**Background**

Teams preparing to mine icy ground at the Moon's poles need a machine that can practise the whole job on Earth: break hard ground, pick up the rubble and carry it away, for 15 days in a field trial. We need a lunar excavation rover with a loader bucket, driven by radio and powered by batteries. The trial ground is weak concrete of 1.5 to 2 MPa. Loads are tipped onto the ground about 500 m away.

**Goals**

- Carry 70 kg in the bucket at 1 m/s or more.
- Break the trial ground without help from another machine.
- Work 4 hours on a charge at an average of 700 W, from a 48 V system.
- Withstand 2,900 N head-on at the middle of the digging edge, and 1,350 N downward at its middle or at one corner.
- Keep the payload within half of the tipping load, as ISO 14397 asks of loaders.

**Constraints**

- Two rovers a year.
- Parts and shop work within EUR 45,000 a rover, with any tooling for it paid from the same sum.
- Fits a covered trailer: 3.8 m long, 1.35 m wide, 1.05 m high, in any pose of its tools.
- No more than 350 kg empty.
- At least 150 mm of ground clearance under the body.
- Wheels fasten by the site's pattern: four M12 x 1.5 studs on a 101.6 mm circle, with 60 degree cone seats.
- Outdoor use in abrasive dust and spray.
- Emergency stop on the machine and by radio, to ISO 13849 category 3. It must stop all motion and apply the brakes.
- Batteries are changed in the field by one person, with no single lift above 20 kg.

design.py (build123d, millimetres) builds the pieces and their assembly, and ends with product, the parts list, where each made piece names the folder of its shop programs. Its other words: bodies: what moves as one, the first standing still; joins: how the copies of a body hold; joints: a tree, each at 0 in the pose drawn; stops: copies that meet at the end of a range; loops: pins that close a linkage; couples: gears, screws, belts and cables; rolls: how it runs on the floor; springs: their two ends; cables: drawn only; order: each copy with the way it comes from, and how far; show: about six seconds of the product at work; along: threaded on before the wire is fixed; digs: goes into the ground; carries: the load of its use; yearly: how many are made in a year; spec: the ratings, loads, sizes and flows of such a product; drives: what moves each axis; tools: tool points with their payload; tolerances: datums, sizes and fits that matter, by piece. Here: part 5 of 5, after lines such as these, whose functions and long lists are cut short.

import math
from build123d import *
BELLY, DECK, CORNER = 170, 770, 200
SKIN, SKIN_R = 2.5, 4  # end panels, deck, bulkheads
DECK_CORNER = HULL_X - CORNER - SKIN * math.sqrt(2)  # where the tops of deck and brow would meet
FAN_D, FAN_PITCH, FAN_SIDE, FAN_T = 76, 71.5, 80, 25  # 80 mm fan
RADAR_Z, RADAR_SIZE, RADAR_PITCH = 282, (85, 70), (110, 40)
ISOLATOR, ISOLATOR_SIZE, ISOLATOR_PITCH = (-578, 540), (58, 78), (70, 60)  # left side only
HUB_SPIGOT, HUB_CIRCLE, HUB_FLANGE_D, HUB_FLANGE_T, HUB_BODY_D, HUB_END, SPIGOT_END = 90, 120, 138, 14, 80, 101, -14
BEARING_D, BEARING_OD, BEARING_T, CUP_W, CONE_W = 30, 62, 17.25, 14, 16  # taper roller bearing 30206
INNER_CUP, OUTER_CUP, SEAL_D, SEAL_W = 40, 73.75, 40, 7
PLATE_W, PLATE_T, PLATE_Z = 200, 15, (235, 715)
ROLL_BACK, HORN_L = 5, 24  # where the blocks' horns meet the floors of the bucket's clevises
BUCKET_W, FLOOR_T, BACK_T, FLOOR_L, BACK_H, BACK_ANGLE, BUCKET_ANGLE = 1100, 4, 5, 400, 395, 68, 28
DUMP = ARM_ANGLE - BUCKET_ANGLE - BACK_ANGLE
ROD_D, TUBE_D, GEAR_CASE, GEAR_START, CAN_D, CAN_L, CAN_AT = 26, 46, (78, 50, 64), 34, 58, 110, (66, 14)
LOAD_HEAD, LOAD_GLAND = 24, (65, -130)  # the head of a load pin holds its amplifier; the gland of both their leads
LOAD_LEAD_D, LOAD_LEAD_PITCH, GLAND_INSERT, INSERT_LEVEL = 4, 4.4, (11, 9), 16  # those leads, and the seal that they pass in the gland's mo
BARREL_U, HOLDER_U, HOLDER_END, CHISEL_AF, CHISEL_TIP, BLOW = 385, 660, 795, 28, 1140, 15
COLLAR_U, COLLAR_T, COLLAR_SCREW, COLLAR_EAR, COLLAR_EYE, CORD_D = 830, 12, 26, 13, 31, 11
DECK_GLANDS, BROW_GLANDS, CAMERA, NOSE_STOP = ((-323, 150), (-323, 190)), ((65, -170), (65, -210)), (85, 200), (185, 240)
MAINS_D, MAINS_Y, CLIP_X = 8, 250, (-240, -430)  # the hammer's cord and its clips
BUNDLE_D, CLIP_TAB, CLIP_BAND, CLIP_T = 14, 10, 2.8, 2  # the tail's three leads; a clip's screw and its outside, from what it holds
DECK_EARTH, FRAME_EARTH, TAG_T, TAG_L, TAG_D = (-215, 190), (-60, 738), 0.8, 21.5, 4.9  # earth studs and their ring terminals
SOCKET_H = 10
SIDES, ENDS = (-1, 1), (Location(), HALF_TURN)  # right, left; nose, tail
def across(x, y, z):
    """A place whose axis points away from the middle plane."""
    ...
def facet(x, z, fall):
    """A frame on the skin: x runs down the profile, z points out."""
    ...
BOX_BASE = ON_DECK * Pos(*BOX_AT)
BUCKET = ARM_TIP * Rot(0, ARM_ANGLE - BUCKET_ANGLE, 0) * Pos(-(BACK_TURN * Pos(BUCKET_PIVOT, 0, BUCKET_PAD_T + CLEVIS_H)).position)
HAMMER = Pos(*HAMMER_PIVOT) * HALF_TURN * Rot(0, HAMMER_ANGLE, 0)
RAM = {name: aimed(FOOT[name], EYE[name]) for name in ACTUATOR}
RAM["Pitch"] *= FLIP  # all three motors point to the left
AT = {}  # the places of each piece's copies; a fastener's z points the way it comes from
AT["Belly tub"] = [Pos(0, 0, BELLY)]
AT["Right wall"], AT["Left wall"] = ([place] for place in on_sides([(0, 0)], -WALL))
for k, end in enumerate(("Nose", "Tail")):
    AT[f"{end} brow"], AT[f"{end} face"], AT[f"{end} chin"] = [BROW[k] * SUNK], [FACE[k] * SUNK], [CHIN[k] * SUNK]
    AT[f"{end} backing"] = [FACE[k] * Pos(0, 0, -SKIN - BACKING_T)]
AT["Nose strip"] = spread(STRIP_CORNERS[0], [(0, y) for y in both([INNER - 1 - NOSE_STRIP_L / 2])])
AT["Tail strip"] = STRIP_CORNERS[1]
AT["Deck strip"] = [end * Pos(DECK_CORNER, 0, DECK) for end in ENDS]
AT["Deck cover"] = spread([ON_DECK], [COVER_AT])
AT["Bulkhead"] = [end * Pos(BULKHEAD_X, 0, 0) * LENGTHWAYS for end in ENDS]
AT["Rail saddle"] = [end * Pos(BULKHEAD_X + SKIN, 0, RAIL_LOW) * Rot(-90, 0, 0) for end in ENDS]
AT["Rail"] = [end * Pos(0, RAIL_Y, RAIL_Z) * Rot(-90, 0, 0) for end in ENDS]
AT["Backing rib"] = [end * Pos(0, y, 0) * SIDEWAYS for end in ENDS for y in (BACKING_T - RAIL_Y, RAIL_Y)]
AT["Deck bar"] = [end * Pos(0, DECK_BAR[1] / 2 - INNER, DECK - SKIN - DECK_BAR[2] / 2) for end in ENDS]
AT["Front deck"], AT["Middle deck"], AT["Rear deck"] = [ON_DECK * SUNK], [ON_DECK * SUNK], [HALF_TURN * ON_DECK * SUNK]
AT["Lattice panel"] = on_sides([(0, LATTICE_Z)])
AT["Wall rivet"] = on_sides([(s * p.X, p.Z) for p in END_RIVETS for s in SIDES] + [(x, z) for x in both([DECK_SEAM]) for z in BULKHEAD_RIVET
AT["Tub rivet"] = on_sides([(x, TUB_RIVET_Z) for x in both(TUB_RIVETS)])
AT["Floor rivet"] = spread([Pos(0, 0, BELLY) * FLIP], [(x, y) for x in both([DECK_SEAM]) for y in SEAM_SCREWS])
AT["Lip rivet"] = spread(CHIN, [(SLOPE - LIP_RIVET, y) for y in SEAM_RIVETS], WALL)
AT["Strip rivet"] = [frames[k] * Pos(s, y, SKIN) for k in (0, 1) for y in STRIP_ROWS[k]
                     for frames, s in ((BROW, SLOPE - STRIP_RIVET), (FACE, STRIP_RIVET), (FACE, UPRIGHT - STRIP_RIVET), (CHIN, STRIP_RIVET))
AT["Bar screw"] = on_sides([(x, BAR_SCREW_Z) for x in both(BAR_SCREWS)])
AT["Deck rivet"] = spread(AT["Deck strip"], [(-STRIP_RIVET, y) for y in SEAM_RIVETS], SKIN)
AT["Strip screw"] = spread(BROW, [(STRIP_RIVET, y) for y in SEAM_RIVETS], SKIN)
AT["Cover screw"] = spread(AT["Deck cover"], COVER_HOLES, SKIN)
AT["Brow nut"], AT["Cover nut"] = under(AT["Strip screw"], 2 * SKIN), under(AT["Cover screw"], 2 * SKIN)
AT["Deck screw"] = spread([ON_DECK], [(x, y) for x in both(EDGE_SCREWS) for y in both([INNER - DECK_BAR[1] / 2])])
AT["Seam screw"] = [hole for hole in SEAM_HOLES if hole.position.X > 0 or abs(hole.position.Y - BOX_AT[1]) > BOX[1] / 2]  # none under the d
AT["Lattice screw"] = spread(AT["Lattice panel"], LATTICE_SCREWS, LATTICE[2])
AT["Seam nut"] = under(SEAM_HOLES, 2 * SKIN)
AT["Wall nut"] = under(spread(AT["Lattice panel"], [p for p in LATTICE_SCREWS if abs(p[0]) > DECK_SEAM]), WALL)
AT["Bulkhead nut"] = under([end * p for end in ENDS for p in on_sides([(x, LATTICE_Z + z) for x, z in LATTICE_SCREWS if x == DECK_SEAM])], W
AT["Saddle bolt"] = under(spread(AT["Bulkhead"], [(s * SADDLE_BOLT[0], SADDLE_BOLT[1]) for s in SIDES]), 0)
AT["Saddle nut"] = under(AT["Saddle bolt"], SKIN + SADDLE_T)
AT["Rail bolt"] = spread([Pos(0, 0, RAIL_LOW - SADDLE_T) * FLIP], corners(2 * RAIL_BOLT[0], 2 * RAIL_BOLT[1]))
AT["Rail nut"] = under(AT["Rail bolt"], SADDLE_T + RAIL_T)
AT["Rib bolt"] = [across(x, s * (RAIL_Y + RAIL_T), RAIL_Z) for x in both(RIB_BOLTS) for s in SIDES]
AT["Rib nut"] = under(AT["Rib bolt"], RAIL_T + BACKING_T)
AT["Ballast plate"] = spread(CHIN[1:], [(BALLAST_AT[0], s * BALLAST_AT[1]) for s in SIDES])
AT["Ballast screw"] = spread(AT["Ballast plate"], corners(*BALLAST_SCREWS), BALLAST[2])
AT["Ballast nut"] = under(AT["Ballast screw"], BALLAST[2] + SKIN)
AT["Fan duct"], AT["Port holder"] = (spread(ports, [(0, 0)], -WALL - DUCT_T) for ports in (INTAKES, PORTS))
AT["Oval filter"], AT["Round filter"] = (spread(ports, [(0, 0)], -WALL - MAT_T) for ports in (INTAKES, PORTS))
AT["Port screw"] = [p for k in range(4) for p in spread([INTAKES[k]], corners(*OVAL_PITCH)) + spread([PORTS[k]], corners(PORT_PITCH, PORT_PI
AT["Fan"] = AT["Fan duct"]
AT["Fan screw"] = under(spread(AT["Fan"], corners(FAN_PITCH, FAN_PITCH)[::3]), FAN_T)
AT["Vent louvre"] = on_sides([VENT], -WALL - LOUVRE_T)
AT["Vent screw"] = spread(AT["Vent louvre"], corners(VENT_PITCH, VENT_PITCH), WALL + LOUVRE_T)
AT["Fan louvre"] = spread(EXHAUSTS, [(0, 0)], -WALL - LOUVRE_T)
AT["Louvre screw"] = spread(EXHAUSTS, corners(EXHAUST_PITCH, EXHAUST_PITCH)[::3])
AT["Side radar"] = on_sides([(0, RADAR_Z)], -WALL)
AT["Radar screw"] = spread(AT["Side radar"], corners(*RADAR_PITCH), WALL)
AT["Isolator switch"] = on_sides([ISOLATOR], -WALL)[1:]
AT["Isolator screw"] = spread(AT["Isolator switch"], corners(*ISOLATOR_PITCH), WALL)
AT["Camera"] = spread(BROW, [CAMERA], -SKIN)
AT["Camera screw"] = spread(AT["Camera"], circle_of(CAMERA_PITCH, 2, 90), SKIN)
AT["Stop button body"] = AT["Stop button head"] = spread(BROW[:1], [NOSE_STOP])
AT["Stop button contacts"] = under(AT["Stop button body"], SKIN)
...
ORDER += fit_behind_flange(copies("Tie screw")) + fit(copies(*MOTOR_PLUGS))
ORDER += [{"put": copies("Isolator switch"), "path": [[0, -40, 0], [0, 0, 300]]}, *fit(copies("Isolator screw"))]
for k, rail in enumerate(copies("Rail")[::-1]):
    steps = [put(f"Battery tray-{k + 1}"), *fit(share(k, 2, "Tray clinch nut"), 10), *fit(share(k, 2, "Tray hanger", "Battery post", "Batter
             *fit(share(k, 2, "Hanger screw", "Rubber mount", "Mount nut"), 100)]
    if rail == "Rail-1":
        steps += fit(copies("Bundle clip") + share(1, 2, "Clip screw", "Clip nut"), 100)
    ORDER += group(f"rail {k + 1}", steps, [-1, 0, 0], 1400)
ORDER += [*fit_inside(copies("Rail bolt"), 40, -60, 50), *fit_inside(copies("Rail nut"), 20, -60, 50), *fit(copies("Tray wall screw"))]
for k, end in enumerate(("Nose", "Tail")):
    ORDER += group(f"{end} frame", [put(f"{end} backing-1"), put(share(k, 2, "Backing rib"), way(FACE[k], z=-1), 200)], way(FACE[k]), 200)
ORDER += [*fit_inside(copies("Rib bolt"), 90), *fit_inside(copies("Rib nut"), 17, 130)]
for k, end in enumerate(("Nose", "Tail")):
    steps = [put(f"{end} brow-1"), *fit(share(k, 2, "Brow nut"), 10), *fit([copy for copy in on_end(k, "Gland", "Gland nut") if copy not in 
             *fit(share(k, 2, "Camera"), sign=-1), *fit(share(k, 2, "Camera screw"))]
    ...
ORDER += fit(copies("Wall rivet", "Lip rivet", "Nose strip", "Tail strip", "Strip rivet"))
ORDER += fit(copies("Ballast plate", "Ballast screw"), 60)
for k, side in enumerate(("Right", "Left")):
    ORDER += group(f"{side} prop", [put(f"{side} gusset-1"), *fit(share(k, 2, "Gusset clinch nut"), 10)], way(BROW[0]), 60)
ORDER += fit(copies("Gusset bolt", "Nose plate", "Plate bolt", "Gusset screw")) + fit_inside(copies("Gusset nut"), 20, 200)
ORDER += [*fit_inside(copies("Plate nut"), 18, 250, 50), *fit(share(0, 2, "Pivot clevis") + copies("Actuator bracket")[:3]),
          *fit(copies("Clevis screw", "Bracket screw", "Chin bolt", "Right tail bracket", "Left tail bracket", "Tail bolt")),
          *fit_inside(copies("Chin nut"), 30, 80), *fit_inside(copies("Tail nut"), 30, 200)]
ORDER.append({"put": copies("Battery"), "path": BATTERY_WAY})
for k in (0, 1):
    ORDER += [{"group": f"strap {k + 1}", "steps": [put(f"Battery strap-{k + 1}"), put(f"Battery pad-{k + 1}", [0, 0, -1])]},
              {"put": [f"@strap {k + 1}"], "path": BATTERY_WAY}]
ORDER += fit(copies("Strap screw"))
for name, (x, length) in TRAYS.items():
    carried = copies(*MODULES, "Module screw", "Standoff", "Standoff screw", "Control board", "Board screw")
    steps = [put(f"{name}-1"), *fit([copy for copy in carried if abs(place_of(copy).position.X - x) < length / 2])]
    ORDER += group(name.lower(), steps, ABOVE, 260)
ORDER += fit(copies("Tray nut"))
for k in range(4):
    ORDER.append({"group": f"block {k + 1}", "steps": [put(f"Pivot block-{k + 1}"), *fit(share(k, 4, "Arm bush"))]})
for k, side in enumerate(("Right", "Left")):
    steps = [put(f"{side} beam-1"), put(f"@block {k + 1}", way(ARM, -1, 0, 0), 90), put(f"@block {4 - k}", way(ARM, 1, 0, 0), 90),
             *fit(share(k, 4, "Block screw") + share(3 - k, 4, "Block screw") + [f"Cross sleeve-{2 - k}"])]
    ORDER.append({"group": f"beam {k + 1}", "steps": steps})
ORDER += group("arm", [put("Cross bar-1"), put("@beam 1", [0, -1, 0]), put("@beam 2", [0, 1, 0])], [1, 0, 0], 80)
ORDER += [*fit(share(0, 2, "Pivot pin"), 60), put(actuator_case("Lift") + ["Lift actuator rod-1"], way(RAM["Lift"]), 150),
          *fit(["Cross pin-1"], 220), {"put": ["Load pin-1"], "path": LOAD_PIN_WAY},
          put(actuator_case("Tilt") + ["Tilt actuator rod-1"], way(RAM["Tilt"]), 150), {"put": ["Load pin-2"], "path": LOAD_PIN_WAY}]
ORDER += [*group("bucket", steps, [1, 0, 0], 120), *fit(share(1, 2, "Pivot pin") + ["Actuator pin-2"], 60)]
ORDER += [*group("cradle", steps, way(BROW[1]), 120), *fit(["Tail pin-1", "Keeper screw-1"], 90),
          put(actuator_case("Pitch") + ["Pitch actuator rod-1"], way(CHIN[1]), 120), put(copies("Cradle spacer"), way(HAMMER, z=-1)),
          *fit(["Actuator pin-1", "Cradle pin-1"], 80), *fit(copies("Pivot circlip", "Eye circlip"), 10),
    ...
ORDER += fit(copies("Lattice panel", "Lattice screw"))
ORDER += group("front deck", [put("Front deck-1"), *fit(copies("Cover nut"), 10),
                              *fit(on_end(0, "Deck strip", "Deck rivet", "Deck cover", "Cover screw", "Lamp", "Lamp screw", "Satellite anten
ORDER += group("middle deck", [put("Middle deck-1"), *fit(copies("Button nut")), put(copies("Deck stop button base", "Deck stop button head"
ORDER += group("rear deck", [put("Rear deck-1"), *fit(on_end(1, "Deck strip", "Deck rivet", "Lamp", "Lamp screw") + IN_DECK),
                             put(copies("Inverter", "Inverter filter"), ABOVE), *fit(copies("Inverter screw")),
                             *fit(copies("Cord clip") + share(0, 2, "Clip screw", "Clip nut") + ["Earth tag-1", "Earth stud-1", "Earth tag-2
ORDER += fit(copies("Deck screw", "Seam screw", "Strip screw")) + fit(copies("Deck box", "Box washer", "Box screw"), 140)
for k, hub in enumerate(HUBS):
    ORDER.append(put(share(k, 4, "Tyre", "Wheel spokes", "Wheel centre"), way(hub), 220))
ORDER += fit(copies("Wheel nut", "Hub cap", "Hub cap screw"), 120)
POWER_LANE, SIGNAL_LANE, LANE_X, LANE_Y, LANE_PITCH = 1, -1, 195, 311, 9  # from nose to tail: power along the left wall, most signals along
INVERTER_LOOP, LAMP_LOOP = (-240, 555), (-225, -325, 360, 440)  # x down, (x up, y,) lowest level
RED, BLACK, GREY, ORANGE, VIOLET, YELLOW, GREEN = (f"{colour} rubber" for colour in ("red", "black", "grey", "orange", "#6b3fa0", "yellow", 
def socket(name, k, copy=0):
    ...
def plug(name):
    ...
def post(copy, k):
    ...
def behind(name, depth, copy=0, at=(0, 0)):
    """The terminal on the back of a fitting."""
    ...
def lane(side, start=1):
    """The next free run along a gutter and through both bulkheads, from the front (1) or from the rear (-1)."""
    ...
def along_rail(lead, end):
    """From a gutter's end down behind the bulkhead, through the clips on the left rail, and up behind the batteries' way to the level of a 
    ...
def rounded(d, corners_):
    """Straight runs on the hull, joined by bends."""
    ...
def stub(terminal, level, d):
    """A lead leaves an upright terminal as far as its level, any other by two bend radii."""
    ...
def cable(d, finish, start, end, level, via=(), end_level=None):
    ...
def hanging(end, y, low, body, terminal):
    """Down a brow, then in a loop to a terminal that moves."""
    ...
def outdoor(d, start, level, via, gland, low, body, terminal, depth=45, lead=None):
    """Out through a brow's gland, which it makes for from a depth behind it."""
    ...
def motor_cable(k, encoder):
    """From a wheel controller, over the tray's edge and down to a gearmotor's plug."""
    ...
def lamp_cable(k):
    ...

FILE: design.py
def load_pin_cable(k):
    """Through the gland that both share, and past the nose plate's edge."""
    gland, pin, level = AT["Gland"][-1] * Pos(*LOAD_LEADS[k]), AT["Load pin"][k], 688 + 6 * k
    outside = [point(gland, z=50), point(pin, z=PLATE_W / 2), point(pin, z=LOAD_HEAD)]
    return {"d": LOAD_LEAD_D, "finish": BLACK, "through": rounded(LOAD_LEAD_D, [*stub(socket("Actuator bridge", 4, k), level, LOAD_LEAD_D), (470, LOAD_GLAND[1], level), point(gland, z=-45), *outside])}


def inverter_cable(k):
    (finish, y, level), (x, low), gland, outlet = ((RED, 0, 722), (BLACK, 85, 706))[k], INVERTER_LOOP, DECK_GLANDS[k], OUTLETS[k].position
    loop = [(x, y, 640), (x, y, low), (gland[0], y, low), (gland[0], y, level), (*gland, level)]
    return {"d": 9, "finish": finish, "through": rounded(9, [*stub(socket("Fuse block", k + 1), 640, 9), *loop, (*gland, outlet.Z), outlet])}

OUTLETS = [BOX_BASE * across(x, INVERTER_END + SOCKET_H, z) for x, z in INVERTER_POSTS]
LEAD_IN = {name: RAM[name] * across(CAN_AT[0], -GEAR_CASE[1] / 2, -CAN_AT[1]) for name in ("Lift", "Tilt")} | {"Pitch": RAM["Pitch"] * across(CAN_AT[0], CAN_END + 6, CAN_AT[1])}
HAMMER_PLUGS = [HAMMER * across(CORD_GUARD[0] + step, -CORD_GUARD_END, CORD_GUARD[1]) for step in (3, -5)]
EARTH_TAGS = [tag * facet(TAG_L, TAG_D / 2, 90) for tag in AT["Earth tag"]]
ISOLATOR_STUDS = [AT["Isolator switch"][0] * Pos(-ISOLATOR_PITCH[0] / 2 - 7, y, -25) * Rot(0, -90, 0) for y in (0, 28, -28)]

# Rails:
#   48 V 100 A   each battery, through its own fuse, to the main fuse and the shunt, 25 mm2; 200 A for 10 s
#   48 V 250 A   main fuse > isolator > two contactors in series > fuse block; the minus returns through the energy meter's shunt, 50 mm2
#                at most 144 (wheels) + 18 (actuators, brakes) + 3 (logic) + 41 (hammer) = 206 A
#   48 V  25 A   charging socket, on the isolator's battery side; its minus goes to the fuse block's bar, 4 mm2
#   48 V  80 A   fuse block > each wheel controller (two motors, 72 A peak), 2 x 16 mm2
#   48 V  80 A   fuse block > inverter, 2 x 25 mm2 > 230 V 8 A > hammer (double insulated), 2 x 1.5 mm2
#   48 V  30 A   fuse block > actuator converter, 2 x 4 mm2
#   48 V   5 A   logic fuse, fed ahead of the contactors > logic converter and energy meter
#   earth        inverter's earth post > stud in the rear deck > stud in the rear bulkhead, 2.5 mm2
#   24 V  40 A   actuator converter > actuator fuse block beside it, 2 x 6 mm2
#   24 V  15 A   actuator fuse block > each of three bridges (10 A), 2 x 2.5 mm2
#   24 V   4 A   actuator fuse block > the safety relay's 6 A contacts > the controllers' brake supply (2 A) and torque enable, 2 x 0.75 mm2
#   12 V  10 A   logic converter > computer, control board, stop receiver and the second logic fuse, 2 x 1 mm2
#   12 V   5 A   second logic fuse > safety relay, and through its contacts > the contactors' coils (1 A)
# Loads:
#   wheel motors (20 A, 36 A peak) and brakes (24 V 0.5 A)   wheel controllers, orange hybrid cable 3 x 2.5 + 2 x 0.5 mm2
#   Hall sensors, encoders and winding thermistors           wheel controllers, grey screened cable
#   lift, tilt and pitch motors (10 A) and potentiometers    bridges 1, 2 and 3, black cable 2 x 1.5 + 3 x 0.25 mm2
#   load pins of lift and tilt                               bridges 1 and 2, black screened cable 4 x 0.14 mm2
#   lamps, fans, hammer relay, the safety relay's run input  low-side switches of the control board
#   contactor coils and mirror contacts                      safety relay, an output for each coil
#   cameras, radars, inertial unit and antennas              computer, USB and coaxial
#   CAN: computer > control board > bridges > front controller > rear controller > energy meter > batteries
#   stop loop, two channels with test pulses: safety relay > deck button > nose button > stop receiver > safety relay
#     A break or a short in either channel drops both contactors, which cuts wheels, actuators and hammer, and opens the brakes' supply and the torque enable,
#     so the brakes apply even while the motors generate. A welded contactor bars the next start.
CABLES = [
    # 48 V
    *[cable(9, RED, post(k, 0), socket("Main fuse", 0) * Pos(0, 4.5 * s), 672) for k, s in enumerate(SIDES)],
    *[cable(9, BLACK, post(k, 1), socket("Energy meter", 1) * Pos(0, 4.5 * s), 660) for k, s in enumerate(SIDES)],
    cable(13, RED, socket("Main fuse", 1), ISOLATOR_STUDS[0], 625, [(-190, 320, 620)]),
    cable(13, RED, socket("Contactor", 0), ISOLATOR_STUDS[1], 656, [(-190, 320, 642)]),
    cable(5, BLACK, socket("Fuse block", 2) * Pos(0, 7), ISOLATOR_STUDS[2], 605, [(-160, 215, 605), (-205, 335, 512)]),
    cable(13, RED, socket("Contactor", 1), socket("Contactor", 1, 1), 690),
    cable(13, RED, socket("Contactor", 0, 1), socket("Fuse block", 7), 670),
    cable(13, BLACK, socket("Energy meter", 0), socket("Fuse block", 5), 630),
    cable(15, BLACK, socket("Fuse block", 8), socket("Wheel controller", 0), 645),
    cable(15, BLACK, socket("Fuse block", 0), socket("Wheel controller", 0, 1), 640),
    cable(8, BLACK, socket("Fuse block", 3), socket("Actuator converter", 0), 675),
    cable(4, RED, socket("Contactor", 0) * Pos(0, -7), socket("Logic fuse", 0), 655),
    cable(4, RED, socket("Logic fuse", 1) * Pos(-4, 0), socket("Logic converter", 1) * Pos(-4, 0), 686),
    cable(4, BLACK, socket("Fuse block", 4), socket("Logic converter", 1) * Pos(4, 0), 686),
    cable(4, RED, socket("Logic fuse", 1) * Pos(4, 0), socket("Energy meter", 4), 692),
    *[inverter_cable(k) for k in (0, 1)],
    # earth
    {"d": 4, "finish": GREEN, "through": [["hull", OUTLETS[3].position, way(OUTLETS[3])], ["hull", EARTH_TAGS[0].position, way(EARTH_TAGS[0], z=-1)]]},
    cable(4, GREEN, EARTH_TAGS[1], EARTH_TAGS[2], 0, [(-216, 112, 560), (-216, 70, 560)]),
    # 24 V and 12 V
    cable(11, BLACK, socket("Actuator converter", 1), socket("Actuator fuse block", 3), 635),
    *[cable(7, BLACK, socket("Actuator fuse block", k), socket("Actuator bridge", 0, k), 704) for k in range(3)],
    cable(5, BLACK, socket("Actuator fuse block", 5), socket("Safety relay", 3), 620),
    *[cable(5, BLACK, socket("Safety relay", 5 - k), socket("Wheel controller", 1, k), 630) for k in (0, 1)],
    *[cable(5, BLACK, socket("Logic converter", k), load, level)
      for k, load, level in ((0, socket("Stop receiver", 0), 660), (2, plug("supply"), 610), (4, socket("Computer", 0), 674), (3, socket("Logic fuse", 1, 1), 612))],
    cable(5, BLACK, socket("Logic fuse", 0, 1), socket("Safety relay", 6), 640),
    # motors
    *[motor_cable(k, encoder) for k in range(4) for encoder in (0, 1)],
    outdoor(7, socket("Actuator bridge", 1, 0), 668, [(470, -170, 668)], 0, 370, "lift actuator", LEAD_IN["Lift"]),
    outdoor(7, socket("Actuator bridge", 1, 1), 680, [(470, -210, 680)], 1, 450, "tilt actuator", LEAD_IN["Tilt"]),
    outdoor(7, socket("Actuator bridge", 1, 2), 660, lane(POWER_LANE), 2, 175, "pitch actuator", LEAD_IN["Pitch"], lead="pitch"),
    outdoor(6, plug("hammer"), 690, lane(POWER_LANE), 3, 470, "hammer", HAMMER_PLUGS[1], 57, lead="hammer"),
    {"d": MAINS_D, "finish": BLACK, "through": rounded(MAINS_D, [*stub(OUTLETS[2], 0, MAINS_D), *((x, MAINS_Y, DECK + MAINS_D / 2 + CLIP_BAND) for x in (CLIP_X[0] + 50, CLIP_X[1] - 10))])
     + [["hull", (-DECK_CORNER, MAINS_Y, DECK + 2 * MAINS_D), (-1, 0, 0)]] + hanging(1, -MAINS_Y, 420, "hammer", HAMMER_PLUGS[0])},
    # CAN
    cable(4, VIOLET, socket("Computer", 2), plug("can in"), 620),
    cable(4, VIOLET, plug("can out"), socket("Actuator bridge", 2), 612),
    *[cable(4, VIOLET, socket("Actuator bridge", 3, k), socket("Actuator bridge", 2, k + 1), 585) for k in (0, 1)],
    cable(4, VIOLET, socket("Actuator bridge", 3, 2), socket("Wheel controller", 3), 640),
    cable(4, VIOLET, socket("Wheel controller", 2), socket("Wheel controller", 3, 1), 696, lane(SIGNAL_LANE)),
    cable(4, VIOLET, socket("Wheel controller", 2, 1), socket("Energy meter", 2), 600),
    cable(4, VIOLET, socket("Energy meter", 3), post(0, 2) * Pos(0, -3), 650),
    cable(4, VIOLET, post(0, 2) * Pos(0, 3), post(1, 2), 590, [(-445, -170, 590), (-445, 170, 590)]),
    # stop loop, a core for each channel; the nose button's leads end on its contact block
    cable(4, YELLOW, socket("Safety relay", 2), behind("Deck stop button base", 12, at=(0, -5)), 725),
    cable(4, YELLOW, behind("Deck stop button base", 12, at=(0, 5)), behind("Stop button body", SKIN + 44, at=(0, 8)), 712, [(200, 80, 712), (500, 248, 650), (540, 248, 570)]),
    cable(4, YELLOW, behind("Stop button body", SKIN + 44, at=(0, -8)), socket("Stop receiver", 3), 656, [(540, 232, 570), (500, 232, 656)]),
    cable(4, YELLOW, socket("Stop receiver", 1), socket("Safety relay", 7), 650),
    cable(4, YELLOW, plug("safety"), socket("Safety relay", 8), 615),
    *[cable(4, YELLOW, socket("Safety relay", k) * Pos(4 * s, 0), socket("Contactor", pin, k), 718) for k in (0, 1) for pin, s in zip((2, 3), SIDES)],
    # lamps, fans and sensors
    *[lamp_cable(k) for k in range(4)],
    *[cable(3, GREY, plug(f"fan {k}"), behind("Fan", FAN_T, k), 676 + 4 * k, lane(SIDES[k // 2]) if fan.position.X < 0 else ()) for k, fan in enumerate(AT["Fan"])],
    cable(4, BLACK, socket("Computer", 8), behind("Camera", 30), 650, [(500, 150, 660)]),
    cable(4, BLACK, socket("Computer", 3), behind("Camera", 30, 1), 655, [*lane(SIGNAL_LANE), *along_rail("camera", point(behind("Camera", 30, 1), z=55))]),
    *[load_pin_cable(k) for k in (0, 1)],
    *[cable(4, BLACK, socket("Computer", 1 + 3 * k), radar * Pos(0, RADAR_SIZE[1] / 2 + 5, -18) * Rot(-90, 0, 0), 636, [(LANE_X, SIDES[k] * LANE_Y, 636)])
      for k, radar in enumerate(AT["Side radar"])],
    cable(4, BLACK, socket("Computer", 5), socket("Inertial unit", 0), 632),
    cable(3, BLACK, socket("Computer", 7), behind("Satellite antenna", 12), 725),
    cable(3, BLACK, socket("Computer", 6), behind("Stub antenna", 12, at=(3, 0)), 725),
    cable(3, BLACK, socket("Stop receiver", 2), behind("Stub antenna", 12, at=(-3, 0)), 735),
]

WORK_CYCLE = [
    (0, 0, 0, -18.6, 0, 0.8),  # set the chisel down
    *[(-4 * k, 0, 0, -18.6 - 0.1 * k, BLOW * (1 - k % 2), 0.12) for k in range(6)],  # break the ground; the wheels creep back to feed the chisel along its axis
    (0, -3, -25, 0, 0, 0.8),  # raise the hammer, lay the bucket flat
    (600, -3, -25, 0, 0, 1),  # ram it into the rubble
    (650, 0, 0, 0, 0, 0.5),  # roll it back
    (1000, 8, 3, 0, 0, 0.9),  # weigh the fill, and carry it low
    (1000, 43, -115, 0, 0, 1.2),  # dump
    (700, 43, -115, 0, 0, 0.6),  # back away from the heap
    (0, 0, 0, 0, 0, 1.4),
]

product = {
    "name": "Lunar excavation rover with loader bucket and breaker hammer",
    "yearly": 2,
    "pieces": PIECES,
    "bodies": BODIES,
    "joins": JOINS,
    "joints": JOINTS,
    "stops": [{"joint": "tilt", "at": ROLL_BACK, "between": ["Pivot block-4", "Pivot clevis-3"]}, {"joint": "tilt", "at": DUMP, "between": ["Right beam-1", "Bucket bracket-1"]}],
    "loops": LOOPS,
    "couples": COUPLES,
    "drives": DRIVES,
    # Elastic cords, drawn stretched round the hammer; they pull the chisel onto the anvil
    "springs": [{"copy": f"{name} lanyard-1", "from": ["hammer", point(HAMMER, *path[0][:3])], "to": ["chisel", point(HAMMER, COLLAR_U + COLLAR_T, 0, side * COLLAR_EYE)]}
                for (name, path), side in zip(LANYARDS.items(), (1, -1))],
    "rolls": {"along": [1, 0, 0], "wheels": [[wheel, f"Tyre-{k + 1}"] for k, wheel in enumerate(WHEEL_NAMES)]},
    # The rear wheels lift at 169 kg of soil in the carrying pose, or 158 kg at this point, and the payload may be half of that; a level bucket holds 72 litres, 115 to 130 kg. So the load pins weigh each scoop
    # as its heel leaves the ground: over 70 kg the controllers bar lifting and travel until some is tipped out. With 70 kg it tips above 0.5 g, and the front brakes give 0.3
    # The chisel carries nothing, and is pressed on the ground instead
    "tools": [{"on": "Bucket floor-1", "at": point(BUCKET, 190, 0, FLOOR_T), "payload_kg": 70}, {"on": "Chisel-1", "at": point(HAMMER, CHISEL_TIP), "payload_kg": 0}],
    "carries": [{"on": ["Bucket floor-1"], "newtons": 690}],
    "digs": copies("Chisel", "Tooth", "Tooth screw", "Cutting edge", "Bucket floor", "Bucket back", "Bucket end", "Bucket skid"),
    "tolerances": {
        "Hub housing": {"features": [{"at": [0, 0, z], "size": "JS6", "ra": 1.6} for z in (OUTER_CUP + CUP_W / 2, INNER_CUP - CUP_W / 2)]},
        "Axle": {"features": [{"at": [BEARING_D / 2, 0, OUTER_CUP], "size": "js5", "ra": 0.8}, {"at": [SEAL_D / 2, 0, HUB_END - SEAL_W / 2], "size": "h8", "ra": 0.4}]},
    },
    "cables": CABLES,
    "order": ORDER,
    "show": [{"move": dict(zip(("roll", "lift", "tilt", "pitch", "blow"), pose)), "seconds": seconds} for *pose, seconds in WORK_CYCLE],
    "spec": {"grams": 325000, "size": [3375, 1200, 900], "volts": 48, "watts": 700, "run_hours": 4, "use": "vehicle, outdoor",
             "loads": [{"on": "Tooth-4", "newtons": 2900, "way": way(BUCKET, -1, 0, 0)},
                       *({"on": tooth, "newtons": 1350, "way": way(BUCKET, z=-1)} for tooth in ("Tooth-1", "Tooth-4"))]},
}
